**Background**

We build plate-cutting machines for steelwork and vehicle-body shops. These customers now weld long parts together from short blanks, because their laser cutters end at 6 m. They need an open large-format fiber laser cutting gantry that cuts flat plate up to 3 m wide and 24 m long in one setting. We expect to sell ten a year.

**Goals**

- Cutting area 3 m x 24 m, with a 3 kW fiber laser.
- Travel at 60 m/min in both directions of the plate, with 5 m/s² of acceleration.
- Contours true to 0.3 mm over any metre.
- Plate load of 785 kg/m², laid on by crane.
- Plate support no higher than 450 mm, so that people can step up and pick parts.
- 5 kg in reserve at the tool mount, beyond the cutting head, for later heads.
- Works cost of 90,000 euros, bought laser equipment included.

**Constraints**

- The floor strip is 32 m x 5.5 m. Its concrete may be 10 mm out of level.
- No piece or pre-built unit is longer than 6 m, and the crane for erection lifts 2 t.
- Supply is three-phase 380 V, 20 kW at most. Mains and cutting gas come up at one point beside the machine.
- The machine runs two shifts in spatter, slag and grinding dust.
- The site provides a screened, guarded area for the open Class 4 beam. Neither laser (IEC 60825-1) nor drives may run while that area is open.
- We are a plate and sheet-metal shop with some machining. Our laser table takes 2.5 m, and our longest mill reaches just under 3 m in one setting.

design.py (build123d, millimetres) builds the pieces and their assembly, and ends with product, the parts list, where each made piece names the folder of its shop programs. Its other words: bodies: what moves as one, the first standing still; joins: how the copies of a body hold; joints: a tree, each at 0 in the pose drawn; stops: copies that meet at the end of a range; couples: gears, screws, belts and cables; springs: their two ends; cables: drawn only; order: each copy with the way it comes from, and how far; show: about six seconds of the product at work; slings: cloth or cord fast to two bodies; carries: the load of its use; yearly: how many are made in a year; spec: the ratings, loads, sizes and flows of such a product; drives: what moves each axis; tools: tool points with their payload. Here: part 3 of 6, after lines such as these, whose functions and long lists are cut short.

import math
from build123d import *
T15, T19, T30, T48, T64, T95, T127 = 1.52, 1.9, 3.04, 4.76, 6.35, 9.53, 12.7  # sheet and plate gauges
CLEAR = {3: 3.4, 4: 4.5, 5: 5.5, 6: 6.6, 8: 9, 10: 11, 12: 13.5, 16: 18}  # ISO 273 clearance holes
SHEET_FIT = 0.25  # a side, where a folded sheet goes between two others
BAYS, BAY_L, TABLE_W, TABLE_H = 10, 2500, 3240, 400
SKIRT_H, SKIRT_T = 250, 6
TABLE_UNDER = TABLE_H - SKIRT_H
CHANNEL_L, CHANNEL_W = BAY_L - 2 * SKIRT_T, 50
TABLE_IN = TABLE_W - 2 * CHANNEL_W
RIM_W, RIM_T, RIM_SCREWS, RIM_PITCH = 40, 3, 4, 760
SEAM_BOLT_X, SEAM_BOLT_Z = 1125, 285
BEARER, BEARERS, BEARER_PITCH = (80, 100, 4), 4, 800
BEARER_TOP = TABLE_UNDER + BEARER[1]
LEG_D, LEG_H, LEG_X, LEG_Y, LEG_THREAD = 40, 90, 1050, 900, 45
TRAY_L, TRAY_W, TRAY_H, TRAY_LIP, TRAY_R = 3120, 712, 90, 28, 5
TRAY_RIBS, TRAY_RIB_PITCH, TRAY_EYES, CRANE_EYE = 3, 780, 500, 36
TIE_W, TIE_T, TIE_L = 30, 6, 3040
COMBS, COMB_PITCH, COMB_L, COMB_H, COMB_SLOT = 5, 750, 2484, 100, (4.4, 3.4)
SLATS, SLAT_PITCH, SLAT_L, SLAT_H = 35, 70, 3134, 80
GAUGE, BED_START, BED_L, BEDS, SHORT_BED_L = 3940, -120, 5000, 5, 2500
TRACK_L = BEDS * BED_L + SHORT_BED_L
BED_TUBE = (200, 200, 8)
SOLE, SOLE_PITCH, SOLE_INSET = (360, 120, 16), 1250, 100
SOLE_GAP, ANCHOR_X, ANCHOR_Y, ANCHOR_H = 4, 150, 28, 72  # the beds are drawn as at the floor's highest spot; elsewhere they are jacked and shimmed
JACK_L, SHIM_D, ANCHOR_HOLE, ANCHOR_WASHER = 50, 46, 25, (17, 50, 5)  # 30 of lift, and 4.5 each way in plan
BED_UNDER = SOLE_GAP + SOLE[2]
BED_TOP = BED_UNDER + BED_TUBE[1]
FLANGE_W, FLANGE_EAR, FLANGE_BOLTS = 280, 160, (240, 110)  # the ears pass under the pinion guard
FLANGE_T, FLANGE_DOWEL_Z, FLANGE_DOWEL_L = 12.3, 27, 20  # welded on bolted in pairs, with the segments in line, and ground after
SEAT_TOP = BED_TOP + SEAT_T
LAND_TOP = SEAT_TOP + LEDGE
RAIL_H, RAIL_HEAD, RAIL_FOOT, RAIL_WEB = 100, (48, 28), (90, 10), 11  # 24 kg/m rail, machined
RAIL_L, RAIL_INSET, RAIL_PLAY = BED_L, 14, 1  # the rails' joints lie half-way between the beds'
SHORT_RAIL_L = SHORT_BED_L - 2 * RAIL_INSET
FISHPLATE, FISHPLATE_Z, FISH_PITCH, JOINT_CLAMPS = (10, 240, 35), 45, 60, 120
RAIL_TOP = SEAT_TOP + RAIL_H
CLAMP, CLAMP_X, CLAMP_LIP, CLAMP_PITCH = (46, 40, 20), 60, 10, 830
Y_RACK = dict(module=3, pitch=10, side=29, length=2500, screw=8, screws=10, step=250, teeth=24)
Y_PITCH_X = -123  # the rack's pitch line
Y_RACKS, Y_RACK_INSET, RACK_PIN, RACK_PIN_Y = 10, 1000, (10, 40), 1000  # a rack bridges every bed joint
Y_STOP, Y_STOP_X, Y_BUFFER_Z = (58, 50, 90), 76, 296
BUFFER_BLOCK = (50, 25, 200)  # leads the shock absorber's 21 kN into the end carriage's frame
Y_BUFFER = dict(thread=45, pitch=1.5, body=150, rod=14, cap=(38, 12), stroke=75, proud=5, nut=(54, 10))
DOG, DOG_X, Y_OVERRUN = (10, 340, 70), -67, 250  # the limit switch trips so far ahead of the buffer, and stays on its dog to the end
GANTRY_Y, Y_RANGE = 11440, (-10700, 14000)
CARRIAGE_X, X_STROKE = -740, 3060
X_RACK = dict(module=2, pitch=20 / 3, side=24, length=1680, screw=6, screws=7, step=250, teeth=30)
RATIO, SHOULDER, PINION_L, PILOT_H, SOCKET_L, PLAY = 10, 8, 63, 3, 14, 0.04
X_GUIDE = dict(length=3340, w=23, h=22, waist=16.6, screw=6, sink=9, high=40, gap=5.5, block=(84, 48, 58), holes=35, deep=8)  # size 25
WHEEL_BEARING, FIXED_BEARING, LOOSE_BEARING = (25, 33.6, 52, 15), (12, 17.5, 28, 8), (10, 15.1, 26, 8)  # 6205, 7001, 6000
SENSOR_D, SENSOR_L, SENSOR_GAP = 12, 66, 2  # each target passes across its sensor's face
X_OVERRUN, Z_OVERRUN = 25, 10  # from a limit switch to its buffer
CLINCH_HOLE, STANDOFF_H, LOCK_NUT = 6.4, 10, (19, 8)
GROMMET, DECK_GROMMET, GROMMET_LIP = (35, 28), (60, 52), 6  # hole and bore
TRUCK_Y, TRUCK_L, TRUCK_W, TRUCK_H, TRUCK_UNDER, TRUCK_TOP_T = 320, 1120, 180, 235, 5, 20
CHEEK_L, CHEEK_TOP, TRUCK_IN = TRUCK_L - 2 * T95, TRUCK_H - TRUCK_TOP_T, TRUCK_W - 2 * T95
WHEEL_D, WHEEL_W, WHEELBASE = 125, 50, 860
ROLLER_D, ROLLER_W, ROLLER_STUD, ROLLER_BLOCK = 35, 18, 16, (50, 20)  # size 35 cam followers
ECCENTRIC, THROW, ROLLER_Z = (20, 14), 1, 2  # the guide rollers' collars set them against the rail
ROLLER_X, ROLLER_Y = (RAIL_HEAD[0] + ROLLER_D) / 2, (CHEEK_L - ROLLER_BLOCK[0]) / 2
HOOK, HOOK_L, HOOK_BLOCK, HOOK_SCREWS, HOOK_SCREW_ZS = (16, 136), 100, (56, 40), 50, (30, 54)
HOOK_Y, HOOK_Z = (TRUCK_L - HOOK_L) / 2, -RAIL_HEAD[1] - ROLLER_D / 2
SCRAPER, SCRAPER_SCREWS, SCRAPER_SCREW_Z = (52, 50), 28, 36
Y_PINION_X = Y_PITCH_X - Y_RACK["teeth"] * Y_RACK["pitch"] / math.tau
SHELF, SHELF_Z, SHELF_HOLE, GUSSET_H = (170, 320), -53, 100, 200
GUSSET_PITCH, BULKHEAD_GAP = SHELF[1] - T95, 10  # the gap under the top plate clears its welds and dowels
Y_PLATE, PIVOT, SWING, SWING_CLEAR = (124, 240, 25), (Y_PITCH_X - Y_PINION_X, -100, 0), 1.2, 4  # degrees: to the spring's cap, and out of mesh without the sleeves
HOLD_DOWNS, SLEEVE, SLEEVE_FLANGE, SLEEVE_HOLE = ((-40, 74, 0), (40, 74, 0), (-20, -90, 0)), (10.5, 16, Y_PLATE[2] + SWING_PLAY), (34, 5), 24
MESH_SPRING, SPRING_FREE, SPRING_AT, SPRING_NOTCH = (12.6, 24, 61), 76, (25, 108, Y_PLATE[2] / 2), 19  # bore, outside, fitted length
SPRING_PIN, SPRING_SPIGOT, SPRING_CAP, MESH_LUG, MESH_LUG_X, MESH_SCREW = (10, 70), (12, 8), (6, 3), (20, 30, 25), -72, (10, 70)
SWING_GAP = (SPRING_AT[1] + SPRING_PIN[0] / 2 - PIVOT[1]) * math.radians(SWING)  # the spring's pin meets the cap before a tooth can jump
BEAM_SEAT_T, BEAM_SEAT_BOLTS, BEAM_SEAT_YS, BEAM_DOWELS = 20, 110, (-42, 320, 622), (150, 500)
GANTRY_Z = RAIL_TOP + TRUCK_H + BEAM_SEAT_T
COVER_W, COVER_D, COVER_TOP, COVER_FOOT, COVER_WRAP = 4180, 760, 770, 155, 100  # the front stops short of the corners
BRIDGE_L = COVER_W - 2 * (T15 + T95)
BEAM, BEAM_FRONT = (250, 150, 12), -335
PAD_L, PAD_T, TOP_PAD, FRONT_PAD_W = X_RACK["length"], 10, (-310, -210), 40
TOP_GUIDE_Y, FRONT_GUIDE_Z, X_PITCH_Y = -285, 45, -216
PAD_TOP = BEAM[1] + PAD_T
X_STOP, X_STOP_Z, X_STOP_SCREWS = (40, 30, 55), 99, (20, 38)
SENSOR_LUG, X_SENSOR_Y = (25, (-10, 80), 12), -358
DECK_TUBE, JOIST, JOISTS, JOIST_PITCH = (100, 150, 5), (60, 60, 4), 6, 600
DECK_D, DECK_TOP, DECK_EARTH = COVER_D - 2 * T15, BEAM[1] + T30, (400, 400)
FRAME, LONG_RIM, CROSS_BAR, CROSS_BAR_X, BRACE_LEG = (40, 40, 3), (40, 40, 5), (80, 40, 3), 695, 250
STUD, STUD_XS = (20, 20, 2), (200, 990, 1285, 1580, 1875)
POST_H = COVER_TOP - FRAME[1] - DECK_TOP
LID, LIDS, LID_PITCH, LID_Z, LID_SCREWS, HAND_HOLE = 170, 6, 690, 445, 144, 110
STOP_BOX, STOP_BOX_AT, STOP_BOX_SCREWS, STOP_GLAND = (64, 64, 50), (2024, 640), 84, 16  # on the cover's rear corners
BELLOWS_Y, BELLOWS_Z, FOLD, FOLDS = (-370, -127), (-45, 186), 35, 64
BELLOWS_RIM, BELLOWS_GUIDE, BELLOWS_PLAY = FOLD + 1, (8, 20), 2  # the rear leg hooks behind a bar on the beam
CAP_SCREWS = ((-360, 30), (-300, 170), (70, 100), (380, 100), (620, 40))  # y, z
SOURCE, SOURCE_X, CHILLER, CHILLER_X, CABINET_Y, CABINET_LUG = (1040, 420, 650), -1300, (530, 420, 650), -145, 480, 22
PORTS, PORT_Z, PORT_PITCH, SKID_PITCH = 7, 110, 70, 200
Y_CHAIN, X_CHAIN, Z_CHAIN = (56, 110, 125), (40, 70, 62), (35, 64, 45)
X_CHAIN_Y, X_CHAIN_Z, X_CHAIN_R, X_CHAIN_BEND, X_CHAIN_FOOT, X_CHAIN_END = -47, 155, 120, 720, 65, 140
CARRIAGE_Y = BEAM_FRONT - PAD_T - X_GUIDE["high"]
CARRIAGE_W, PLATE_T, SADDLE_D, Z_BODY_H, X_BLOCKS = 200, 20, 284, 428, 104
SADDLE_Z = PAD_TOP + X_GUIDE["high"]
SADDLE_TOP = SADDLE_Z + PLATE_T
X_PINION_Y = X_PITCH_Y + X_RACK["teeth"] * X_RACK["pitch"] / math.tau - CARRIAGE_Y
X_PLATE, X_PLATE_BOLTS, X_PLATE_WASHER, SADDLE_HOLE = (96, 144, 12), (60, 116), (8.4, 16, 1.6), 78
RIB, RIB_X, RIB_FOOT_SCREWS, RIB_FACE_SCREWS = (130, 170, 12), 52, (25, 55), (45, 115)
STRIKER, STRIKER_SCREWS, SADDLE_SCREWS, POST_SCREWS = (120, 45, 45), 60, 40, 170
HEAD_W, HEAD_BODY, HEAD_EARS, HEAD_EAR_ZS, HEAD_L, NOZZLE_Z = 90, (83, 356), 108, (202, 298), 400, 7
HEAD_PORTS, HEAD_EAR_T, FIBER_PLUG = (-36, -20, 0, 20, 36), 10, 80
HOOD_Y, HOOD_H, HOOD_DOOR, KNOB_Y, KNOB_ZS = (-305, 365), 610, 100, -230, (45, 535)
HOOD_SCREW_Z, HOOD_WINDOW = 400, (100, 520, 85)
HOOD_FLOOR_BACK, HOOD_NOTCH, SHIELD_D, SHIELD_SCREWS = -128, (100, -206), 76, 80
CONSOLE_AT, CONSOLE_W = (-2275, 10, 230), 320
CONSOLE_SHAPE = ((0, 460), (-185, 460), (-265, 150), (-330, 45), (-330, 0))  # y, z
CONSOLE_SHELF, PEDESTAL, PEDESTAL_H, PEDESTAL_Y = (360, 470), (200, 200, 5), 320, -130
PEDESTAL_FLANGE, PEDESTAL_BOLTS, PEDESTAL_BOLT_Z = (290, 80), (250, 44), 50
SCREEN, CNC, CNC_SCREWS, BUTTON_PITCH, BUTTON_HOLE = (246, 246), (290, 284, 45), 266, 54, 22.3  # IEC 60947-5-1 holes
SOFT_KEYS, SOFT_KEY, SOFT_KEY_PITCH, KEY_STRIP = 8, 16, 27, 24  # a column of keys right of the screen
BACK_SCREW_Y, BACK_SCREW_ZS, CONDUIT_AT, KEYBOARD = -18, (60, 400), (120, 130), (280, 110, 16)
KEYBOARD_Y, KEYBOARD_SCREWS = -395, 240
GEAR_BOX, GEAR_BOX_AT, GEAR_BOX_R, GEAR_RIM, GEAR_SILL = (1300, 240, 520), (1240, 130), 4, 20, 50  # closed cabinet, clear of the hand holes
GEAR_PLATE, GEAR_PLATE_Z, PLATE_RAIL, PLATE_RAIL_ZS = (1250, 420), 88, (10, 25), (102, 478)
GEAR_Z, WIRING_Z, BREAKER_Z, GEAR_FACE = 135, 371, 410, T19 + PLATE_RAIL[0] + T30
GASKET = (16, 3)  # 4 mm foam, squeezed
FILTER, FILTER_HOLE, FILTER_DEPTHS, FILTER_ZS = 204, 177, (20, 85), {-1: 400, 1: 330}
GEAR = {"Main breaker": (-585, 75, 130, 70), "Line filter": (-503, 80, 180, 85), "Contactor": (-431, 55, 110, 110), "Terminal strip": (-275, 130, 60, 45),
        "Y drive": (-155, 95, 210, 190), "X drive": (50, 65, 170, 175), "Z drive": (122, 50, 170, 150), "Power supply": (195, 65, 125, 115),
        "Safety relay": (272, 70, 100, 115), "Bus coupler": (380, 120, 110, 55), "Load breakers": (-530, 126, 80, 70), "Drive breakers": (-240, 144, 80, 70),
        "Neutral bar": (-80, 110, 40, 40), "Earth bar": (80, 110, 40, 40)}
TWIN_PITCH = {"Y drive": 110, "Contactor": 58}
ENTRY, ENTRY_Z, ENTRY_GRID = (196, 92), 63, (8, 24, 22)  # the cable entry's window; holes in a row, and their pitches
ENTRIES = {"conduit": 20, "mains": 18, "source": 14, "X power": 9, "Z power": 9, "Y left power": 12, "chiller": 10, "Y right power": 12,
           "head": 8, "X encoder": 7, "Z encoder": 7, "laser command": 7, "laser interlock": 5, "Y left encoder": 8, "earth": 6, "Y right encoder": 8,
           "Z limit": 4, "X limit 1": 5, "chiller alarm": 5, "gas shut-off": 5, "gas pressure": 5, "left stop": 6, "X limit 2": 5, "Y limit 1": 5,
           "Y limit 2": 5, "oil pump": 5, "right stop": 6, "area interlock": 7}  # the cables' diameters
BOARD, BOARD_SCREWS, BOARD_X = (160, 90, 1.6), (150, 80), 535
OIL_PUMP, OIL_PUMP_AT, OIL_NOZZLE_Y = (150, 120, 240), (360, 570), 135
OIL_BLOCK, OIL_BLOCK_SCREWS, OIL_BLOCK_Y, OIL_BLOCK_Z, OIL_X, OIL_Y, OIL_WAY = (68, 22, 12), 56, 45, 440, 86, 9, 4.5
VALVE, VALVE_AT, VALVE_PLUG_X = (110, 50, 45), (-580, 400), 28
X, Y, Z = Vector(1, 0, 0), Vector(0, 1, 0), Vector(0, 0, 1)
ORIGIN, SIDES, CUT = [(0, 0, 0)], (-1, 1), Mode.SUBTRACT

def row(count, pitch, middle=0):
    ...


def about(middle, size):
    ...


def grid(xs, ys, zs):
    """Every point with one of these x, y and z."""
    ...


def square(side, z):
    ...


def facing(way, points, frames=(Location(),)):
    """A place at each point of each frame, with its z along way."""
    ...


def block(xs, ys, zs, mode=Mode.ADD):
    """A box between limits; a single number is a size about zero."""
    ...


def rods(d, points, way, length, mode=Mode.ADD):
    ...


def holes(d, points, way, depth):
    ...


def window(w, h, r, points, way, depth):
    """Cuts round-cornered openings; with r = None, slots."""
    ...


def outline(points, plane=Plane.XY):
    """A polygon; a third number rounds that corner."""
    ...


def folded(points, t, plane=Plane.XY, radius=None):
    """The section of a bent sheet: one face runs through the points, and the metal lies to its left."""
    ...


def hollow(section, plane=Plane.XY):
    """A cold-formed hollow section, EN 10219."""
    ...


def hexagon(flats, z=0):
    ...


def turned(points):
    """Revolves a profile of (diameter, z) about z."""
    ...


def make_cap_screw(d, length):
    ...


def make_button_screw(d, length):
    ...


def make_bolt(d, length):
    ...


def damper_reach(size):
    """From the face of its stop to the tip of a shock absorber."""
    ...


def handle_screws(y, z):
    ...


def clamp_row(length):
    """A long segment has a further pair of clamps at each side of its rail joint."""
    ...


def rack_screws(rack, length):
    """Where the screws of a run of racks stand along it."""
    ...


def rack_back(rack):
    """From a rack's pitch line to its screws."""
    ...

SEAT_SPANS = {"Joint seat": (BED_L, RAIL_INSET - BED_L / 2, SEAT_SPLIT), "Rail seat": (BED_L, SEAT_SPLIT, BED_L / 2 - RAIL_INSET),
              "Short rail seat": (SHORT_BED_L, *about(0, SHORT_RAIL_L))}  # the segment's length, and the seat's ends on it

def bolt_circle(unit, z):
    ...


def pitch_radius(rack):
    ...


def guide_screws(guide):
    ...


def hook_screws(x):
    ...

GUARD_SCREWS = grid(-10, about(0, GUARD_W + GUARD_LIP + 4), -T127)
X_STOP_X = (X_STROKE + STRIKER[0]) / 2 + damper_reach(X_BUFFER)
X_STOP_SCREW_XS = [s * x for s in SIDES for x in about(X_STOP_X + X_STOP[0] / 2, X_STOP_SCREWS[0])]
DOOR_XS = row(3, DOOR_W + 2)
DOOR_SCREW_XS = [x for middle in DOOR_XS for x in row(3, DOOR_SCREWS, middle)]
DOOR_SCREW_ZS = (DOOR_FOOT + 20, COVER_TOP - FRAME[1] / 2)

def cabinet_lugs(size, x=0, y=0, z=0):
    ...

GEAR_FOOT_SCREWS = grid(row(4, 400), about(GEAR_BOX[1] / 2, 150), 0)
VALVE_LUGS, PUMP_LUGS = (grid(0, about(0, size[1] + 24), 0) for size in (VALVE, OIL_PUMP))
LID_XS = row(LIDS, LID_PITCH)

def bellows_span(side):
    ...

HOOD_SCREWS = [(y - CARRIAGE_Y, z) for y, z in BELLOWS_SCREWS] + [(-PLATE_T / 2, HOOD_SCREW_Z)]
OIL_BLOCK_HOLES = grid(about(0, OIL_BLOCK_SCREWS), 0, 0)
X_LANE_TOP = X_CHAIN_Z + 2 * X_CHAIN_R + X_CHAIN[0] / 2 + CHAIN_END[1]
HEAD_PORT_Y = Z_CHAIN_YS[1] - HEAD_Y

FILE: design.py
def make_cutting_head():
    """The origin is the nozzle's tip."""
    low, top = HEAD_BODY
    with BuildPart() as head:
        block(HEAD_W, HEAD_W, HEAD_BODY)
        chamfer(head.edges().filter_by(Axis.Z), 3)
        for z in HEAD_EAR_ZS:
            block(HEAD_EARS + 18, (HEAD_W / 2 - HEAD_EAR_T, HEAD_W / 2), about(z, 26))
        holes(CLEAR[6], grid(about(0, HEAD_EARS), HEAD_W / 2, HEAD_EAR_ZS), -Y, HEAD_EAR_T)
        turned([(0, 12), (26, 12), (26, 18), (41, 18), (41, 29), (46, 31), (48, 40), (72, 40), (72, low), (0, low)])  # ceramic body, lock ring, sensor
        turned([(0, top), (44, top), (44, top + 8), (50, top + 8), (50, HEAD_L - 8), (34, HEAD_L), (0, HEAD_L)])  # QBH socket
        for zs in ((98, 120), (126, 146), (150, 166), (170, 196)):  # status lamps, two cover glass drawers, centring module
            block(HEAD_W - 10, (-HEAD_W / 2 - 3, 0), zs)
        rods(13, grid(about(0, 62), -HEAD_W / 2, (136, 183)), -Y, 9)
        rods(14, [(x, HEAD_PORT_Y, top) for x in HEAD_PORTS if x], Z, SOCKET_L)  # water in and out, cutting gas, control plug
        holes(11, [(0, 0, 12)], Z, 6)  # M11 nozzle thread
        holes(16, [(0, 0, HEAD_L)], -Z, 30)
    return head.part


def make_nozzle():
    with BuildPart() as nozzle:
        turned([(2, 0), (5, 0), (24, 8), (28, 8), (28, 12), (11, 12), (11, 17), (7, 17)])
    return nozzle.part


def make_fiber_plug():
    with BuildPart() as plug:
        turned([(0, -28), (16, -28), (16, 0), (28, 0), (28, 50), (12, FIBER_PLUG), (0, FIBER_PLUG)])
    return plug.part


def make_hood_side():
    (front, back), lane = HOOD_Y, SADDLE_D + 3
    beam_y, beam_z = BELLOWS_Y[0] - CARRIAGE_Y, BELLOWS_Z[1]
    with BuildPart() as side:
        extrude(outline([(front, 0), (beam_y, 0), (beam_y, beam_z), (lane, beam_z), (lane, X_LANE_TOP + 8), (back, X_LANE_TOP + 8), (back, HOOD_H), (front, HOOD_H)], Plane.YZ), T15 / 2, both=True)
        holes(CLEAR[5], [(-T15 / 2, y, z) for y, z in HOOD_SCREWS] + grid(-T15 / 2, KNOB_Y, KNOB_ZS), X, T15)
    return side.part


def make_hood_top():
    with BuildPart() as top:
        block(CARRIAGE_W, HOOD_Y, (-T15, 0))
        window(*HOOD_WINDOW[:2], 10, [(0, HOOD_WINDOW[2], 0)], -Z, T15)
    return top.part


def make_hood_floor():
    """Closes the hood round the head, and carries the door when its knobs are out."""
    half, (notch, front) = CARRIAGE_W / 2, HOOD_NOTCH
    side = [(half, HOOD_Y[0]), (half, HOOD_FLOOR_BACK), (notch / 2, HOOD_FLOOR_BACK, 4), (notch / 2, front, 4)]
    with BuildPart() as floor:
        extrude(outline(side + [(-p[0], *p[1:]) for p in side[::-1]]), T15)
    return floor.part


def make_hood_door():
    half = CARRIAGE_W / 2 - SHEET_FIT
    with BuildPart() as door:
        extrude(folded([(-half, HOOD_DOOR), (-half, 0), (half, 0), (half, HOOD_DOOR)], T15, Plane.XY.offset(T15)), HOOD_H - 4)
        holes(CLINCH_HOLE, grid(-half, KNOB_Y - HOOD_Y[0], KNOB_ZS), X, CARRIAGE_W)
    return door.part


# ---- Control panel
CONSOLE_IN = CONSOLE_W - 2 * T15
CNC_SOCKETS = grid(row(3, 100), -90, -CNC[2])  # stop circuit, keys, conduit


def console_face(k):
    """The middle of the screen's face (1) or the buttons' (2), with z outward."""
    upper, lower = (Vector(0, *p) for p in CONSOLE_SHAPE[k:k + 2])
    return Location(Plane((upper + lower) / 2, X, X.cross(upper - lower)))


def make_pedestal_flange():
    with BuildPart() as flange:
        with BuildSketch(Plane.YZ):
            RectangleRounded(*PEDESTAL_FLANGE, 6)
            with GridLocations(*PEDESTAL_BOLTS, 2, 2):
                Circle(CLEAR[10] / 2, mode=CUT)
        extrude(amount=-T95)
    return flange.part


def make_pedestal():
    with BuildPart() as pedestal:
        extrude(hollow(PEDESTAL), -PEDESTAL_H)
    return pedestal.part


def make_console_shelf():
    with BuildPart() as shelf:
        with BuildSketch():
            with Locations((0, 10 - CONSOLE_SHELF[1] / 2)):
                RectangleRounded(*CONSOLE_SHELF, 15)
        extrude(amount=-T30)
        holes(CLEAR[4], grid(about(0, KEYBOARD_SCREWS), KEYBOARD_Y, 0), -Z, T30)
    return shelf.part


def make_console_front():
    with BuildPart() as front:
        extrude(folded(list(CONSOLE_SHAPE), T15, Plane.YZ), CONSOLE_IN / 2, both=True)
        with BuildSketch(console_face(1)):
            RectangleRounded(SCREEN[0] + 2, SCREEN[1] + 2, 2)
            with GridLocations(CNC_SCREWS, CNC_SCREWS, 2, 2):
                Circle(CLEAR[4] / 2)
        extrude(amount=-T15, mode=CUT)
        with BuildSketch(console_face(2)):
            with GridLocations(BUTTON_PITCH, 0, 5, 1):
                Circle(BUTTON_HOLE / 2)
        extrude(amount=-T15, mode=CUT)
    return front.part


def make_console_side():
    with BuildPart() as side:
        extrude(outline([(0, 0), CONSOLE_SHAPE[0], *((*p, 2 + T15) for p in CONSOLE_SHAPE[1:-1]), CONSOLE_SHAPE[-1]], Plane.YZ), T15 / 2, both=True)
        holes(CLEAR[5], grid(-T15 / 2, BACK_SCREW_Y, BACK_SCREW_ZS), X, T15)
    return side.part


def make_console_back():
    half = CONSOLE_IN / 2 - SHEET_FIT
    with BuildPart() as back:
        extrude(folded([(half, -30), (half, 0), (-half, 0), (-half, -30)], T15, Plane.XY.offset(3)), CONSOLE_SHAPE[0][1] - 6)
        holes(CLINCH_HOLE, grid(-half, BACK_SCREW_Y, BACK_SCREW_ZS), X, CONSOLE_IN)
        holes(GROMMET[0], [(CONDUIT_AT[0], 0, CONDUIT_AT[1])], -Y, T15)
    return back.part


def make_cnc():
    with BuildPart() as cnc:
        block(*CNC[:2], (-CNC[2], 0))
        block(*SCREEN, (0, 4))
        block(about(-KEY_STRIP / 2, SCREEN[0] - KEY_STRIP - 20), SCREEN[1] - 20, (1, 4), CUT)
        with Locations(grid((SCREEN[0] - KEY_STRIP - 10) / 2, row(SOFT_KEYS, SOFT_KEY_PITCH), 4)):
            Box(SOFT_KEY, SOFT_KEY, 3)
        holes(4, square(CNC_SCREWS, 0), -Z, 8)
        rods(24, CNC_SOCKETS, -Z, SOCKET_L)
    return cnc.part


def make_screen():
    with BuildPart() as screen:
        block(about(-KEY_STRIP / 2, SCREEN[0] - KEY_STRIP - 23), SCREEN[1] - 23, (1, 3))
    return screen.part


def make_button_barrel():
    with BuildPart() as barrel:
        turned([(0, -18), (22, -18), (22, 0), (29.5, 0), (29.5, 9), (26, 11), (22.8, 11), (22.8, 6.6), (25, 6.6), (25, 5), (0, 5)])
    return barrel.part


def make_button_cap():
    with BuildPart() as cap:
        turned([(0, 5), (24.8, 5), (24.8, 6.5), (22.5, 6.5), (22.5, 11), (21, 12), (0, 12)])
    return cap.part


def make_stop_mushroom():
    with BuildPart() as head:
        turned([(0, 5), (24.8, 5), (24.8, 6.5), (22.5, 6.5), (22.5, 20), (40, 22), (40, 32), (28, 38), (0, 39)])
    return head.part


def make_contact_block():
    """With the ring nut that draws the barrel into the panel."""
    with BuildPart() as contacts:
        rods(29, ORIGIN, -Z, 14)
        block(30, 38, (-46, -12))
        block(1, 38, (-46, -22), CUT)
        holes(22, ORIGIN, -Z, 18)
    return contacts.part


STOP_BOX_LUGS = grid(0, about(0, STOP_BOX_SCREWS), 0)


def make_stop_box():
    w, d, h = STOP_BOX
    with BuildPart() as box:
        block(w, d, (0, h))
        fillet(box.edges().filter_by(Axis.Z), 6)
        block(20, STOP_BOX_SCREWS + 16, (0, 4))
        holes(CLEAR[5], STOP_BOX_LUGS, Z, 4)
        rods(STOP_GLAND, ORIGIN, -Z, SOCKET_L)
        with Locations((0, 0, h)):
            add(make_button_barrel())
    return box.part


KEYBOARD_INSERTS = grid(about(0, KEYBOARD_SCREWS), 0, 0)


def make_keyboard():
    with BuildPart() as keyboard:
        block(*KEYBOARD[:2], (0, KEYBOARD[2] - 4))
        with Locations((0, 0, KEYBOARD[2] - 2)), GridLocations(19, 19, 14, 5):
            Box(16, 16, 4)
        holes(4, KEYBOARD_INSERTS, Z, 7)
    return keyboard.part


# ---- What rides under the cover
def cabinet_ports(size):
    return grid(row(PORTS, PORT_PITCH), -size[1] / 2 - SOCKET_L, PORT_Z)


def cabinet(size):
    w, d, h = size
    with BuildSketch(mode=Mode.PRIVATE) as plan:
        RectangleRounded(w, d, 12)
    extrude(plan.sketch, h)
    for y in about(0, SKID_PITCH):
        block(w + 4 * CABINET_LUG, about(y, 40), (0, 5))  # skids
    holes(CLEAR[8], cabinet_lugs(size), Z, 5)
    rods(24, cabinet_ports(size), Y, SOCKET_L)
    window(w - 160, 10, None, grid(0, d / 2, row(14, 26, 0.4 * h)), -Y, 4)  # air grille


def make_laser_source():
    with BuildPart() as source:
        cabinet(SOURCE)
        rods(70, [(-SOURCE[0] / 4, 0, SOURCE[2])], Z, 6)  # cap over the lifting eye
    return source.part


def make_chiller():
    with BuildPart() as chiller:
        cabinet(CHILLER)
        rods(80, [(0, 0, CHILLER[2])], Z, 8)  # filler cap
    return chiller.part


def make_gas_valve():
    w, d, h = VALVE
    with BuildPart() as valve:
        block(w, d, (0, h))
        block(30, d + 44, (0, 4))
        holes(CLEAR[5], VALVE_LUGS, Z, 4)
        rods(20, [(-w / 2 - SOCKET_L, 0, h / 2)], X, w + 2 * SOCKET_L)  # unions for 12 mm hose
        rods(38, [(-VALVE_PLUG_X, 0, h)], Z, 55)  # shut-off coil
        block(about(VALVE_PLUG_X, 48), d - 4, (h, h + 70))  # pressure sensor and controller
        for x in about(0, 2 * VALVE_PLUG_X):
            block(about(x, 26), (-d / 2 - SOCKET_L, 0), about(h + 35, 26))  # their plugs
    return valve.part


PUMP_PORT_X = OIL_PUMP[0] / 2 + SOCKET_L
PUMP_PORTS = [(-PUMP_PORT_X, -30, 40), (PUMP_PORT_X, -30, 40), (PUMP_PORT_X, 30, 200), (-PUMP_PORT_X, 30, 70)]  # left and right outlet, plug, the carriage's outlet


def make_oil_pump():
    w, d, h = OIL_PUMP
    with BuildPart() as pump:
        block(w, d, (0, h))
        fillet(pump.edges().filter_by(Axis.Z), 12)
        block(30, d + 44, (0, 4))
        holes(CLEAR[5], PUMP_LUGS, Z, 4)
        rods(44, [(0, 0, h)], Z, 14)  # filler cap
        window(20, 110, None, [(w / 4, -d / 2, 90)], Y, 2)  # sight glass
        for p in PUMP_PORTS:
            rods(14, [p], X if p[0] < 0 else -X, SOCKET_L)
    return pump.part


def make_oil_nozzle():
    with BuildPart() as nozzle:
        turned([(0, -15), (3, -15), (4, -10), (8, -10), (8, 16), (0, 16)])
        extrude(hexagon(11), 7)
    return nozzle.part


OIL_OUTLETS, OIL_INLET = grid(row(6, 9), -OIL_BLOCK[1] / 2 - 8, OIL_BLOCK[2] / 2), (0, OIL_BLOCK[1] / 2 + 8, OIL_BLOCK[2] / 2)


def make_oil_distributor():
    with BuildPart() as distributor:
        block(*OIL_BLOCK[:2], (0, OIL_BLOCK[2]))
        rods(7, OIL_OUTLETS, Y, 8)
        rods(7, [OIL_INLET], -Y, 8)
        holes(CLEAR[5], OIL_BLOCK_HOLES, Z, OIL_BLOCK[2])
    return distributor.part

GEAR_XS = {name: [size[0], size[0] + TWIN_PITCH[name]] if name in TWIN_PITCH else [size[0]] for name, size in GEAR.items()}
GEAR_ZS = {name: BREAKER_Z if name.endswith(("breakers", "bar")) else GEAR_Z for name in GEAR}
PLATE_SCREW_XS = row(3, 400)
GEAR_DOOR_Y = GEAR_BOX[1] + T30 + GASKET[1]
GEAR_OPENING = (GEAR_BOX[0] - 2 * GEAR_RIM, GEAR_BOX[2] - GEAR_RIM - GEAR_SILL)
GEAR_OPENING_Z = GEAR_SILL + GEAR_OPENING[1] / 2


def gear_lugs(name, x=0, y=0, z=0):
    return grid(x, y, (z - 8, z + GEAR[name][2] + 8))


def board_screws(z):
    return grid(about(0, BOARD_SCREWS[0]), about(0, BOARD_SCREWS[1]), z)


def make_mounting_plate():
    with BuildPart() as plate:
        block(GEAR_PLATE[0], (GEAR_FACE - T30, GEAR_FACE), (GEAR_PLATE_Z, GEAR_PLATE_Z + GEAR_PLATE[1]))
        holes(CLEAR[6], grid(PLATE_SCREW_XS, GEAR_FACE, PLATE_RAIL_ZS), -Y, T30)
        holes(4, [p for name in GEAR for p in gear_lugs(name, GEAR_XS[name], GEAR_FACE, GEAR_ZS[name])], -Y, T30)
        holes(3, [(BOARD_X + x, GEAR_FACE, GEAR_Z + BOARD[1] / 2 + z) for x, z, _ in board_screws(0)], -Y, T30)
    return plate.part


def make_plate_rail():
    with BuildPart() as rail:
        block(GEAR_PLATE[0], (0, PLATE_RAIL[0]), PLATE_RAIL[1])
        holes(6, grid(PLATE_SCREW_XS, 0, 0), Y, PLATE_RAIL[0])
    return rail.part


def make_cabinet_shell():
    """Roof, back and floor of the switchgear cabinet."""
    w, deep, high = GEAR_BOX
    with BuildPart() as shell:
        extrude(folded([(deep, high), (0, high), (0, 0), (deep, 0)], T19, Plane.YZ, GEAR_BOX_R), w / 2, both=True)
        holes(CLEAR[5], GEAR_FOOT_SCREWS, Z, T19)
    return shell.part


def cabinet_end(side):
    _, deep, high = GEAR_BOX
    extrude(outline([(T19, T19, GEAR_BOX_R), (deep, T19), (deep, high - T19), (T19, high - T19, GEAR_BOX_R)], Plane.YZ), T19 / 2, both=True)
    window(FILTER_HOLE, FILTER_HOLE, 2, [(-T19 / 2, deep / 2, FILTER_ZS[side])], X, T19)


def make_cabinet_fan_end():
    with BuildPart() as end:
        cabinet_end(1)
    return end.part


def make_cabinet_entry_end():
    with BuildPart() as end:
        cabinet_end(-1)
        window(*ENTRY, 2, [(-T19 / 2, GEAR_BOX[1] / 2, ENTRY_Z)], X, T19)
    return end.part


def gear_door_screws(y):
    w, h = (v + GEAR_RIM for v in GEAR_OPENING)
    return grid(row(5, 280), y, about(GEAR_OPENING_Z, h)) + grid(about(0, w), y, GEAR_OPENING_Z)


def make_cabinet_frame():
    w, deep, high = GEAR_BOX
    with BuildPart() as frame:
        block(w, (deep, deep + T30), (0, high))
        window(*GEAR_OPENING, 4, [(0, deep, GEAR_OPENING_Z)], Y, T30)
        holes(5, gear_door_screws(deep), Y, T30)
    return frame.part


def make_cabinet_gasket():
    (wide, thick), (w, h) = GASKET, (v + GEAR_RIM for v in GEAR_OPENING)
    with BuildPart() as gasket:
        block(w + wide, (GEAR_DOOR_Y - thick, GEAR_DOOR_Y), about(GEAR_OPENING_Z, h + wide))
        window(w - wide, h - wide, 4, [(0, GEAR_DOOR_Y, GEAR_OPENING_Z)], -Y, thick)
        holes(CLEAR[5], gear_door_screws(GEAR_DOOR_Y), -Y, thick)
    return gasket.part


def make_switchgear_cover():
    """The cabinet's door; it stands on the deck when its screws are out."""
    with BuildPart() as cover:
        block(GEAR_BOX[0], (GEAR_DOOR_Y, GEAR_DOOR_Y + T15), (0.5, GEAR_BOX[2]))
        holes(CLEAR[5], gear_door_screws(GEAR_DOOR_Y) + handle_screws(GEAR_DOOR_Y, BREAKER_Z), Y, T15)
    return cover.part


def snap_in(w, h, rim, proud, deep):
    """A body that fills a window of the cabinet's end: a sealing flange outside, and barbs behind the sheet."""
    for z, thick, more in ((0, proud, 2 * rim), (-deep, deep, -0.2)):
        with BuildSketch(Plane.XY.offset(z), mode=Mode.PRIVATE) as sketch:
            RectangleRounded(w + more, h + more, 3)
        extrude(sketch.sketch, thick)
    block(w / 4, h + 1, (-T19 - 2, -T19))


def make_air_filter(deep):
    with BuildPart() as unit:
        snap_in(FILTER_HOLE, FILTER_HOLE, (FILTER - FILTER_HOLE) / 2, 8, deep)
        window(FILTER_HOLE - 10, 9, 1, grid(0, row(11, 15), 8), -Z, 6)  # louvres before the mat
    return unit.part


def entry_hole(cable):
    """Where a cable crosses the cabinet's end: y from its middle, and z from the window's."""
    count, across, up = ENTRY_GRID
    level, place = divmod(list(ENTRIES).index(cable), count)
    return row(count, across)[place], row(4, up)[level]


def make_cable_entry():
    with BuildPart() as entry:
        snap_in(*ENTRY, 8, 6, 6)
        for cable, d in ENTRIES.items():
            y, z = entry_hole(cable)
            holes(d + 0.2, [(y, -z, 6)], -Z, 12)
    return entry.part


def gear_case(name):
    """A unit's case, its back on y = 0, with a lug and a row of terminals at its foot and at its head."""
    _, w, h, d = GEAR[name]
    block(w, (0, d), (0, h))
    block(20, (0, 3), (-15, h + 15))
    holes(CLEAR[4], gear_lugs(name), Y, 3)
    for s in SIDES:
        block((s * 8, s * (w / 2 - 2)), (0.35 * d, 0.95 * d), (-4, h + 4))
    return w, h, d


def make_servo_drive(name):
    with BuildPart() as drive:
        w, h, d = gear_case(name)
        with Locations(grid(w / 2, row(6, 7, 28), h / 2)):
            Box(20, 4, h, mode=CUT)  # heat sink
        window(w - 16, 16, 2, [(0, d, h - 22)], -Y, 1.5)  # display
        window(16, 14, 1, grid(0, d, (h - 60, h - 80)), -Y, 12)  # bus in and out
    return drive.part


def make_main_breaker():
    with BuildPart() as breaker:
        w, h, d = gear_case("Main breaker")
        block(w - 20, (d, d + 6), about(h / 2, 50))
        block(14, (d, d + 26), about(h / 2 + 8, 10))  # toggle
    return breaker.part


def make_breaker_row(name):
    with BuildPart() as breakers:
        w, h, d = gear_case(name)
        with Locations(grid(row(w // 18, 18), d, h / 2)):
            Box(12, 20, 8)  # toggles
    return breakers.part


def make_terminal_strip(name):
    with BuildPart() as strip:
        w, h, d = gear_case(name)
        holes(6, grid(row(12, w // 13), d, about(h / 2, h / 2)), -Y, 8)
    return strip.part


def make_switchgear(name):
    with BuildPart() as unit:
        w, h, d = gear_case(name)
        window(w - 14, h / 3, 2, [(0, d, h / 2)], -Y, 1)
        holes(6, grid(row(w // 18, 14), d, (12, h - 12)), -Y, 8)  # terminal screws
    return unit.part


def make_interface_board():
    with BuildPart() as board:
        block(*BOARD[:2], (0, BOARD[2]))
        holes(3.2, board_screws(0), Z, BOARD[2])
    return board.part


# ---- Where the copies stand
PLACES, SCREWS = {}, {}
TURN = Rot(0, 0, 180)
SCREW_KINDS = {"ISO4762": make_cap_screw, "ISO7380": make_button_screw, "ISO4017": make_bolt}


def screws(name, kind, d, length, places):
    SCREWS[name], PLACES[name] = (kind, d, length), places


def within(frames, *places):
    return [frame * place for frame in frames for place in places]


def both_ways(place):
    """A place and its twin, half a turn about z."""
    return place, TURN * place


def placed(name, piece=None):
    piece = SCREW_KINDS[SCREWS[name][0]](*SCREWS[name][1:]) if piece is None else piece
    return [Part(piece.wrapped.Moved(place.wrapped)) for place in PLACES[name]]


BAY_FRAMES = [Pos(0, (k + 0.5) * BAY_L, 0) for k in range(BAYS)]
SEAMS = [k * BAY_L for k in range(1, BAYS)]
BEARER_YS = row(BEARERS, BEARER_PITCH)
PLACES["Levelling foot"] = (facing(Z, grid(about(0, 2 * LEG_X), BEARER_YS[1:-1], 0), BAY_FRAMES)  # under the inner bearers, then under the side channels
                            + facing(Z, grid(about(0, TABLE_IN + LEG_D), about(0, 2 * LEG_Y), 0), BAY_FRAMES))
PLACES["Leg"] = within(PLACES["Levelling foot"], Pos(0, 0, TABLE_UNDER - LEG_H))
PLACES["Bearer"] = facing(Z, grid(0, BEARER_YS, BEARER_TOP - BEARER[1] / 2), BAY_FRAMES)
PLACES["Side channel"] = within(BAY_FRAMES, *both_ways(Pos(TABLE_IN / 2, 0, TABLE_UNDER)))
PLACES["End skirt"] = facing(Z, grid(0, (SKIRT_T / 2, BAYS * BAY_L - SKIRT_T / 2), TABLE_UNDER))
PLACES["Bay plate"] = facing(Z, grid(0, [y for seam in SEAMS for y in about(seam, SKIRT_T)], TABLE_UNDER))
screws("Seam bolt", "ISO4017", 12, 30, facing(-Y, grid(about(0, 2 * SEAM_BOLT_X), [y - SKIRT_T for y in SEAMS], SEAM_BOLT_Z)))
PLACES["Seam nut"] = facing(-Z, [(0, 0, -2 * SKIRT_T)], PLACES["Seam bolt"])
PLACES["Rim strip"] = within(PLACES["Side channel"], Pos(CHANNEL_W - RIM_W / 2, 0, SKIRT_H))
screws("Rim screw", "ISO7380", 5, 10, facing(Z, grid(0, row(RIM_SCREWS, RIM_PITCH), 0), PLACES["Rim strip"]))
PLACES["Slag tray"] = PLACES["Tray extension"] = facing(Z, grid(0, row(BEARERS - 1, BEARER_PITCH), BEARER_TOP), BAY_FRAMES)
PLACES["Tray end"] = facing(Z, grid(about(0, TRAY_L - 16), 0, 0), PLACES["Slag tray"])
PLACES["Tray rib"] = facing(Z, grid(row(TRAY_RIBS, TRAY_RIB_PITCH), 0, 0), PLACES["Slag tray"])
PLACES["Comb tie"] = facing(Z, grid(0, BEARER_YS, BEARER_TOP), BAY_FRAMES)
PLACES["Comb"] = facing(Z, grid(row(COMBS, COMB_PITCH), 0, BEARER_TOP + TIE_T), BAY_FRAMES)
PLACES["Slat"] = facing(Z, grid(0, row(SLATS, SLAT_PITCH), TABLE_H - SLAT_H), BAY_FRAMES)


def on_tracks(ys):
    """Frames on the floor under the right rail, then under the left one, with +x outboard."""
    return [Pos(GAUGE / 2, y, 0) for y in ys] + [Pos(-GAUGE / 2, y, 0) * TURN for y in ys]


TRACK_XS, TRACK_END = (GAUGE / 2, -GAUGE / 2), BED_START + TRACK_L
BED_JOINTS = [BED_START + k * BED_L for k in range(1, BEDS + 1)]
LONG_BEDS, SHORT_BEDS = on_tracks([y - BED_L / 2 for y in BED_JOINTS]), on_tracks([TRACK_END - SHORT_BED_L / 2])
BED_Z = BED_TOP - BED_TUBE[1] / 2
SOLE_YS = [BED_START + SOLE_INSET + k * SOLE_PITCH for k in range(TRACK_L // SOLE_PITCH)] + [TRACK_END - SOLE_INSET]
PLACES["Sole plate"] = facing(Z, grid(TRACK_XS, SOLE_YS, BED_UNDER))
PLACES["Anchor washer"] = facing(Z, grid(about(0, 2 * ANCHOR_X), ANCHOR_Y, 0), PLACES["Sole plate"])
PLACES["Anchor nut"] = within(PLACES["Anchor washer"], Pos(0, 0, ANCHOR_WASHER[2]))
PLACES["Anchor"] = within(PLACES["Anchor washer"], Pos(0, 0, -BED_UNDER))
PLACES["Jack pad"] = within(PLACES["Sole plate"], Pos(0, 0, -BED_UNDER))
screws("Jack bolt", "ISO4017", 16, JACK_L, facing(Z, grid(about(0, 2 * ANCHOR_X), -ANCHOR_Y, SOLE_GAP + JACK_L), PLACES["Jack pad"]))
PLACES["Bed tube"] = within(LONG_BEDS, Pos(0, 0, BED_Z))
PLACES["Short bed tube"] = within(SHORT_BEDS, Pos(0, 0, BED_Z))
PLACES["Bed flange"] = [place for p in grid(TRACK_XS, BED_JOINTS, BED_Z) for way in (-Y, Y) for place in facing(way, [p])]
PLACES["Bed cap"] = facing(-Y, grid(TRACK_XS, (BED_START + FLANGE_T, TRACK_END - FLANGE_T + T95), BED_Z))
screws("Flange bolt", "ISO4017", 12, 40, facing(Z, grid(about(0, FLANGE_BOLTS[0]), about(0, FLANGE_BOLTS[1]), FLANGE_T), PLACES["Bed flange"][::2]))
PLACES["Flange nut"] = facing(-Z, [(0, 0, -2 * FLANGE_T)], PLACES["Flange bolt"])
PLACES["Flange dowel"] = facing(Z, [(s * FLANGE_BOLTS[0] / 2, s * FLANGE_DOWEL_Z, -FLANGE_DOWEL_L / 2) for s in SIDES], PLACES["Bed flange"][::2])
SEGMENTS = {BED_L: LONG_BEDS, SHORT_BED_L: SHORT_BEDS}
for name, (length, start, end) in SEAT_SPANS.items():
    PLACES[name] = within(SEGMENTS[length], Pos(0, (start + end) / 2, SEAT_TOP))
RAIL_JOINTS = [y - BED_L / 2 - RAIL_INSET for y in BED_JOINTS]
PLACES["Rail"] = within(on_tracks([y + RAIL_L / 2 for y in RAIL_JOINTS]), Pos(0, 0, SEAT_TOP))
PLACES["Short rail"] = within(on_tracks([RAIL_JOINTS[0] - SHORT_RAIL_L / 2]), Pos(0, 0, SEAT_TOP))
PLACES["Fishplate"] = within(on_tracks(RAIL_JOINTS), Pos(-RAIL_WEB / 2, 0, SEAT_TOP + FISHPLATE_Z))
screws("Fishplate screw", "ISO4762", 10, 20, facing(-X, grid(-FISHPLATE[0], row(4, FISH_PITCH), 0), PLACES["Fishplate"]))
PLACES["Rail clamp"] = [bed * Pos(0, y, LAND_TOP) * side for length, beds in SEGMENTS.items() for bed in beds for y in clamp_row(length) for side in both_ways(Pos(CLAMP_X, 0, 0))]
screws("Clamp bolt", "ISO4017", 12, 35, within(PLACES["Rail clamp"], Pos(0, 0, CLAMP[2])))
Y_RACK_YS = [BED_START + Y_RACK_INSET + (k + 0.5) * Y_RACK["length"] for k in range(Y_RACKS)]
PLACES["Rack pin"] = facing(Z, [(Y_PITCH_X + rack_back(Y_RACK), 0, SEAT_TOP + Y_RACK["side"] - RACK_PIN[1])], on_tracks([y - RACK_PIN_Y for y in Y_RACK_YS]))
PLACES["Y rack"] = within(on_tracks(Y_RACK_YS), Pos(Y_PITCH_X, 0, SEAT_TOP))
screws("Y rack screw", "ISO4762", 8, 30, facing(Z, grid(rack_back(Y_RACK), rack_screws(Y_RACK, Y_RACK["length"]), Y_RACK["side"] - 9), PLACES["Y rack"]))

# End carriages: the right one is the master, and its rollers guide the gantry
TRUCK_MIDDLE = GANTRY_Y + TRUCK_Y
TRUCKS = within(on_tracks([TRUCK_MIDDLE]), Pos(0, 0, RAIL_TOP))
TRAVEL_ENDS = [(s, TRUCK_MIDDLE + travel) for s, travel in zip(SIDES, Y_RANGE)]
PLACES["Y stop"] = [Pos(side * (GAUGE / 2 + Y_STOP_X), y + s * (TRUCK_L / 2 + BUFFER_BLOCK[1] + damper_reach(Y_BUFFER)), LAND_TOP) * Rot(0, 0, 90 + 90 * s) for side in (1, -1) for s, y in TRAVEL_ENDS]
PLACES["Y buffer"] = PLACES["Y buffer cap"] = PLACES["Y buffer body"] = facing(Y, [(0, 0, Y_BUFFER_Z - LAND_TOP)], PLACES["Y stop"])
PLACES["Y buffer nut"] = facing(-Z, [(0, 0, -Y_STOP[1])], PLACES["Y buffer"])
PLACES["Limit dog"] = [Pos(GAUGE / 2 + DOG_X, y + s * (ROLLER_Y - Y_OVERRUN + DOG[1] / 2), LAND_TOP) for s, y in TRAVEL_ENDS]
PLACES["Guide cheek"], PLACES["Inner cheek"] = ([truck * Pos(-TRUCK_W / 2, 0, 0)] for truck in TRUCKS)
PLACES["Outer cheek"] = within(TRUCKS, Pos(TRUCK_IN / 2, 0, 0))
PLACES["Truck end"] = within(TRUCKS, *both_ways(Pos(0, TRUCK_L / 2, 0)))
PLACES["Buffer block"] = facing(Z, grid(Y_STOP_X, about(0, TRUCK_L + BUFFER_BLOCK[1]), Y_BUFFER_Z - BUFFER_BLOCK[0] / 2 - RAIL_TOP), TRUCKS)
PLACES["Truck top"] = facing(Z, grid(TRACK_XS, GANTRY_Y, RAIL_TOP + TRUCK_H))
PLACES["Roller block"] = facing(Z, grid(0, about(0, 2 * ROLLER_Y), ROLLER_Z), TRUCKS[:1])
PLACES["Roller stud"] = PLACES["Guide roller"] = facing(Z, grid(about(0, 2 * ROLLER_X), 0, 0), PLACES["Roller block"])
PLACES["Roller nut"] = within(PLACES["Roller stud"], Pos(0, 0, ROLLER_BLOCK[1]))
PLACES["Y limit switch"] = within(PLACES["Roller block"], Pos(DOG_X, 0, LAND_TOP + DOG[2] + SENSOR_GAP - RAIL_TOP - ROLLER_Z))
PLACES["Wheel"] = WHEELS = facing(-X, grid(0, about(0, WHEELBASE), WHEEL_D / 2), TRUCKS)
PLACES["Wheel bearing inner"] = PLACES["Wheel bearing outer"] = within(WHEELS, Pos(0, 0, -WHEEL_W / 2), Pos(0, 0, WHEEL_W / 2 - WHEEL_BEARING[3]))
PLACES["Bearing spacer"] = within(WHEELS, Pos(0, 0, WHEEL_BEARING[3] - WHEEL_W / 2))
PLACES["Wheel spacer"] = within(WHEELS, Pos(0, 0, -TRUCK_IN / 2), Pos(0, 0, WHEEL_W / 2))
PLACES["Axle"] = within(WHEELS, Pos(0, 0, -TRUCK_W / 2))
PLACES["Axle washer"] = within(WHEELS, Pos(0, 0, TRUCK_W / 2))
PLACES["Axle nut"] = within(WHEELS, Pos(0, 0, TRUCK_W / 2 + 3))
PLACES["Rail hook"] = PLACES["Hook block"] = facing(Z, grid(TRUCK_W / 2, about(0, 2 * HOOK_Y), HOOK_Z), TRUCKS)
PLACES["Hook stud"] = PLACES["Hook roller"] = facing(X, [(-HOOK_BLOCK[0], 0, 0)], PLACES["Hook block"])
screws("Hook screw", "ISO4762", 8, 25, facing(X, hook_screws(HOOK[0]), PLACES["Rail hook"]))
PLACES["Scraper"] = within(PLACES["Truck end"], Pos(0, 0, 0.5))
screws("Scraper screw", "ISO7380", 6, 12, facing(Y, grid(about(0, SCRAPER_SCREWS), T30, SCRAPER_SCREW_Z), PLACES["Truck end"]))
PLACES["Drive shelf"] = PLACES["Pinion guard"] = PLACES["Y drive plate"] = within(TRUCKS, Pos(Y_PINION_X, 0, SHELF_Z))
PLACES["Drive gusset"] = facing(Z, grid(-TRUCK_W / 2, about(0, GUSSET_PITCH), SHELF_Z), TRUCKS)
PLACES["Truck bulkhead"] = facing(Z, grid(0, about(0, GUSSET_PITCH), 0), TRUCKS)
screws("Guard screw", "ISO7380", 5, 10, within(facing(-Z, GUARD_SCREWS, PLACES["Pinion guard"]), Pos(0, 0, T19)))
PLACES["Pivot pin"] = PLACES["Pivot bush"] = facing(Z, [PIVOT], PLACES["Drive shelf"])
PLACES["Hold-down sleeve"] = facing(Z, HOLD_DOWNS, PLACES["Drive shelf"])
PLACES["Mesh spring"] = facing(-X, [SPRING_AT], PLACES["Drive shelf"])
PLACES["Spring pin"] = within(PLACES["Mesh spring"], Pos(0, 0, MESH_SPRING[2] - SPRING_SPIGOT[1] - SWING_GAP - SPRING_PIN[1]))
PLACES["Spring cap"] = within(PLACES["Mesh spring"], Pos(0, 0, MESH_SPRING[2]))
PLACES["Mesh lug"] = within(PLACES["Drive shelf"], Pos(MESH_LUG_X, SPRING_AT[1], 0))
screws("Mesh screw", "ISO4017", *MESH_SCREW, within(PLACES["Spring cap"], Pos(0, 0, SPRING_CAP[0] - SPRING_CAP[1] + MESH_SCREW[1])))
PLACES["Mesh nut"] = facing(-X, [(-MESH_LUG[0], 0, SPRING_AT[2])], PLACES["Mesh lug"])
screws("Y plate screw", "ISO4762", 10, 40, within(PLACES["Hold-down sleeve"], Pos(0, 0, SLEEVE[2] + SLEEVE_FLANGE[1])))

# Bridge, guides and cover
GANTRY = Pos(0, GANTRY_Y, GANTRY_Z)


def on_gantry(points, way=Z):
    return facing(way, points, [GANTRY])


PLACES["Beam seat"] = on_gantry(grid(TRACK_XS, 0, 0))
screws("Beam seat screw", "ISO4762", 12, 40, facing(Z, grid(about(0, BEAM_SEAT_BOLTS), BEAM_SEAT_YS, 0), PLACES["Beam seat"]))
PLACES["Beam dowel"] = facing(-Z, grid(0, BEAM_DOWELS, 0), PLACES["Beam seat"])
PLACES["Beam"] = on_gantry([(0, BEAM_FRONT + BEAM[0] / 2, BEAM[1] / 2)])
PLACES["X guide"] = on_gantry([(0, TOP_GUIDE_Y, PAD_TOP)]) + on_gantry([(0, BEAM_FRONT - PAD_T, FRONT_GUIDE_Z)], -Y)
PLACES["Top pad"], PLACES["Front pad"] = (facing(Z, grid(row(2, PAD_L), 0, 0), [guide]) for guide in PLACES["X guide"])
PLACES["Front deck tube"] = on_gantry([(0, T15 + DECK_TUBE[0] / 2, DECK_TUBE[1] / 2)])
PLACES["Rear deck tube"] = on_gantry([(0, COVER_D - T15 - DECK_TUBE[0] / 2, DECK_TUBE[1] / 2)])
PLACES["Joist"] = on_gantry(grid(row(JOISTS, JOIST_PITCH), COVER_D / 2, DECK_TUBE[1] - JOIST[1] / 2), -Y)
PLACES["Chain shelf"] = on_gantry([(0, X_CHAIN_Y, X_CHAIN_Z - X_CHAIN[0] / 2)])
for hand, side in zip(("Left", "Right"), SIDES):
    PLACES[f"{hand} bridge end"] = on_gantry([(side * (BRIDGE_L + T95) / 2, 0, 0)])
    PLACES[f"{hand} deck"] = on_gantry([(0, 0, DECK_TOP)])
    PLACES[f"{hand} end panel"] = PLACES[f"{hand} side cover"] = on_gantry([(side * COVER_W / 2, 0, 0)])
    PLACES[f"{hand} bellows"] = on_gantry([(bellows_span(side)[0], 0, 0)])
PLACES["Left nose cover"] = PLACES["Left side cover"]
screws("Side cover screw", "ISO7380", 5, 10, [p for s in SIDES for p in on_gantry([(s * COVER_W / 2, y, z) for y, z in CAP_SCREWS], s * X)])
RIM_X, RIM_YS, RIM_Z = COVER_W / 2 - T15 - FRAME[0] / 2, about(COVER_D / 2, DECK_D - FRAME[0]), COVER_TOP - FRAME[1] / 2
PLACES["Cover post"] = on_gantry(grid((-RIM_X, -CROSS_BAR_X, CROSS_BAR_X, RIM_X), RIM_YS, DECK_TOP + POST_H / 2))
PLACES["Cover stud"] = on_gantry(grid([s * x for s in SIDES for x in STUD_XS], RIM_YS[1] + 4, DECK_TOP + POST_H / 2))
PLACES["Front rim"], PLACES["Rear rim"] = (on_gantry([(0, y, RIM_Z)]) for y in RIM_YS)
PLACES["End rim"] = on_gantry(grid(about(0, 2 * RIM_X), COVER_D / 2, RIM_Z), -Y)
PLACES["Cross bar"] = on_gantry(grid(about(0, 2 * CROSS_BAR_X), COVER_D / 2, RIM_Z), -Y)
PLACES["Corner brace"] = [GANTRY * Pos(-RIM_X + (FRAME[0] + BRACE_LEG) / 2, RIM_YS[0] + (FRAME[0] + BRACE_LEG) / 2, RIM_Z + 4) * Rot(0, 0, -45)]
PLACES["Front panel"] = PLACES["Panel extension"] = [GANTRY]
PLACES["Hand hole lid"] = on_gantry(grid(LID_XS, 0, LID_Z), -Y)
screws("Lid screw", "ISO7380", 5, 12, on_gantry(grid(LID_XS, -T64, about(LID_Z, LID_SCREWS)), -Y))
PLACES["Lid nut"] = facing(-Z, [(0, 0, -T64 - T15)], PLACES["Lid screw"])
PLACES["Rear door"] = on_gantry(grid(DOOR_XS, COVER_D, 0))
screws("Door screw", "ISO7380", 5, 10, on_gantry(grid(DOOR_SCREW_XS, COVER_D, DOOR_SCREW_ZS), Y))
PLACES["Stop box"] = on_gantry(grid(about(0, 2 * STOP_BOX_AT[0]), COVER_D, STOP_BOX_AT[1]), Y)
PLACES["Stop box button"] = within(PLACES["Stop box"], Pos(0, 0, STOP_BOX[2]))
screws("Stop box screw", "ISO7380", 5, 12, within(facing(Z, STOP_BOX_LUGS, PLACES["Stop box"]), Pos(0, 0, 4)))
PLACES["Stop box nut"] = facing(-Z, [(0, 0, -4 - T15)], PLACES["Stop box screw"])
screws("X guide screw", "ISO4762", 6, 20, facing(Z, grid(guide_screws(X_GUIDE), 0, X_GUIDE["h"] - X_GUIDE["sink"]), PLACES["X guide"]))
PLACES["X rack"] = [GANTRY * Pos(x, X_PITCH_Y, PAD_TOP) * Rot(0, 0, -90) for x in row(2, X_RACK["length"])]
screws("X rack screw", "ISO4762", 6, 25, facing(Z, grid(rack_back(X_RACK), rack_screws(X_RACK, X_RACK["length"]), X_RACK["side"] - 7), PLACES["X rack"]))
PLACES["X stop"] = [GANTRY * Pos(s * X_STOP_X, BEAM_FRONT - X_STOP[1] / 2, X_STOP_Z) * Rot(0, 0, 90 - 90 * s) for s in SIDES]
screws("X stop screw", "ISO7380", 6, 40, on_gantry(grid(X_STOP_SCREW_XS, BEAM_FRONT - X_STOP[1], about(X_STOP_Z, X_STOP_SCREWS[1])), -Y))
PLACES["X buffer"] = PLACES["X buffer cap"] = PLACES["X buffer body"] = facing(-X, ORIGIN, PLACES["X stop"])
PLACES["X buffer nut"] = facing(-Z, [(0, 0, -X_STOP[0])], PLACES["X buffer"])
PLACES["Sensor lug"] = on_gantry(grid(about(0, X_STROKE - 2 * X_OVERRUN + X_BLOCKS + X_GUIDE["block"][2]), X_SENSOR_Y, 0))
PLACES["X limit switch"] = facing(-Z, [(0, 0, FRONT_GUIDE_Z - X_GUIDE["block"][1] / 2 - SENSOR_GAP)], PLACES["Sensor lug"])  # under the front guide blocks
PLACES["Bellows guide"] = on_gantry([(0, BELLOWS_Y[1] - BELLOWS_PLAY, BEAM[1])])

# X carriage
CARRIAGE = GANTRY * Pos(CARRIAGE_X, CARRIAGE_Y, 0)


def on_carriage(points, way=Z):
    return facing(way, points, [CARRIAGE])


PLACES["X block"] = facing(Z, grid(about(CARRIAGE_X, X_BLOCKS), 0, 0), PLACES["X guide"])
screws("X block screw", "ISO4762", 6, 20, facing(Z, square(X_GUIDE["holes"], X_GUIDE["high"] + PLATE_T - 7), PLACES["X block"]))
PLACES["Saddle"], PLACES["Z body"] = on_carriage([(0, 0, SADDLE_Z)]), [CARRIAGE]
screws("Saddle screw", "ISO4762", 8, 25, on_carriage(grid(row(3, SADDLE_SCREWS), 9 - PLATE_T, SADDLE_Z + PLATE_T / 2), -Y))
PLACES["Carriage rib"] = on_carriage(grid(about(0, 2 * RIB_X), 0, SADDLE_TOP))
screws("Rib foot screw", "ISO4762", 6, 30, facing(-Z, grid(0, RIB_FOOT_SCREWS, -PLATE_T), PLACES["Carriage rib"]))
screws("Rib face screw", "ISO4762", 6, 25, facing(-Y, grid(0, 7 - PLATE_T, RIB_FACE_SCREWS), PLACES["Carriage rib"]))
PLACES["Striker"] = on_carriage([(0, 0, X_STOP_Z)])
screws("Striker screw", "ISO4762", 6, 25, facing(-Y, grid(about(0, STRIKER_SCREWS), 7 - PLATE_T, 0), PLACES["Striker"]))
PLACES["X drive plate"] = [CARRIAGE * Pos(0, X_PINION_Y, SADDLE_TOP) * Rot(0, 0, -90)]
PLACES["X plate washer"] = facing(Z, grid(about(0, X_PLATE_BOLTS[0]), about(0, X_PLATE_BOLTS[1]), X_PLATE[2]), PLACES["X drive plate"])
screws("X plate screw", "ISO4762", 8, 30, within(PLACES["X plate washer"], Pos(0, 0, X_PLATE_WASHER[2])))
PLACES["Chain post"] = on_carriage([(0, SADDLE_D, SADDLE_Z)])
screws("Post screw", "ISO7380", 6, 16, facing(Y, grid(row(3, POST_SCREWS / 2), T48, PLATE_T / 2), PLACES["Chain post"]))
PLACES["Chain driver"] = on_gantry([(CARRIAGE_X + X_CHAIN_END, X_CHAIN_Y, X_LANE_TOP)])

def place_drive(axis, unit, plate_t, sockets, washer, lengths):
    """Reducer, motor and pinion on each drive plate of an axis; the pinion is turned into mesh."""
    motor, rack = unit["motor"], unit["rack"]
    faces = PLACES[f"{axis} reducer"] = within(PLACES[f"{axis} drive plate"], Pos(0, 0, plate_t))
    PLACES[f"{axis} reducer input"] = within(faces, sockets)
    PLACES[f"{axis} motor"] = PLACES[f"{axis} rotor"] = within(faces, Pos(0, 0, unit["length"]) * sockets)
    offsets = [min(((bar.inverse() * face).position for bar in PLACES[f"{axis} rack"]), key=abs).Y for face in faces]
    outputs = PLACES[f"{axis} reducer output"] = [face * Rot(0, 0, -math.degrees(y / pitch_radius(rack))) for face, y in zip(faces, offsets)]
    PLACES[f"{axis} pinion"] = within(outputs, Pos(0, 0, -SHOULDER))
    PLACES[f"{axis} pinion washer"] = facing(-Z, [(0, 0, -SHOULDER - PINION_L)], outputs)
    screws(f"{axis} pinion screw", "ISO4762", unit["end"], 20, within(PLACES[f"{axis} pinion washer"], Pos(0, 0, washer)))
    screws(f"{axis} reducer screw", "ISO4762", unit["screw"], lengths[0], facing(-Z, bolt_circle(unit, unit["screw"] + 1 - plate_t), faces))
    screws(f"{axis} motor screw", "ISO4762", motor["screw"], lengths[1], facing(Z, bolt_circle(motor, motor["ear"]), PLACES[f"{axis} motor"]))
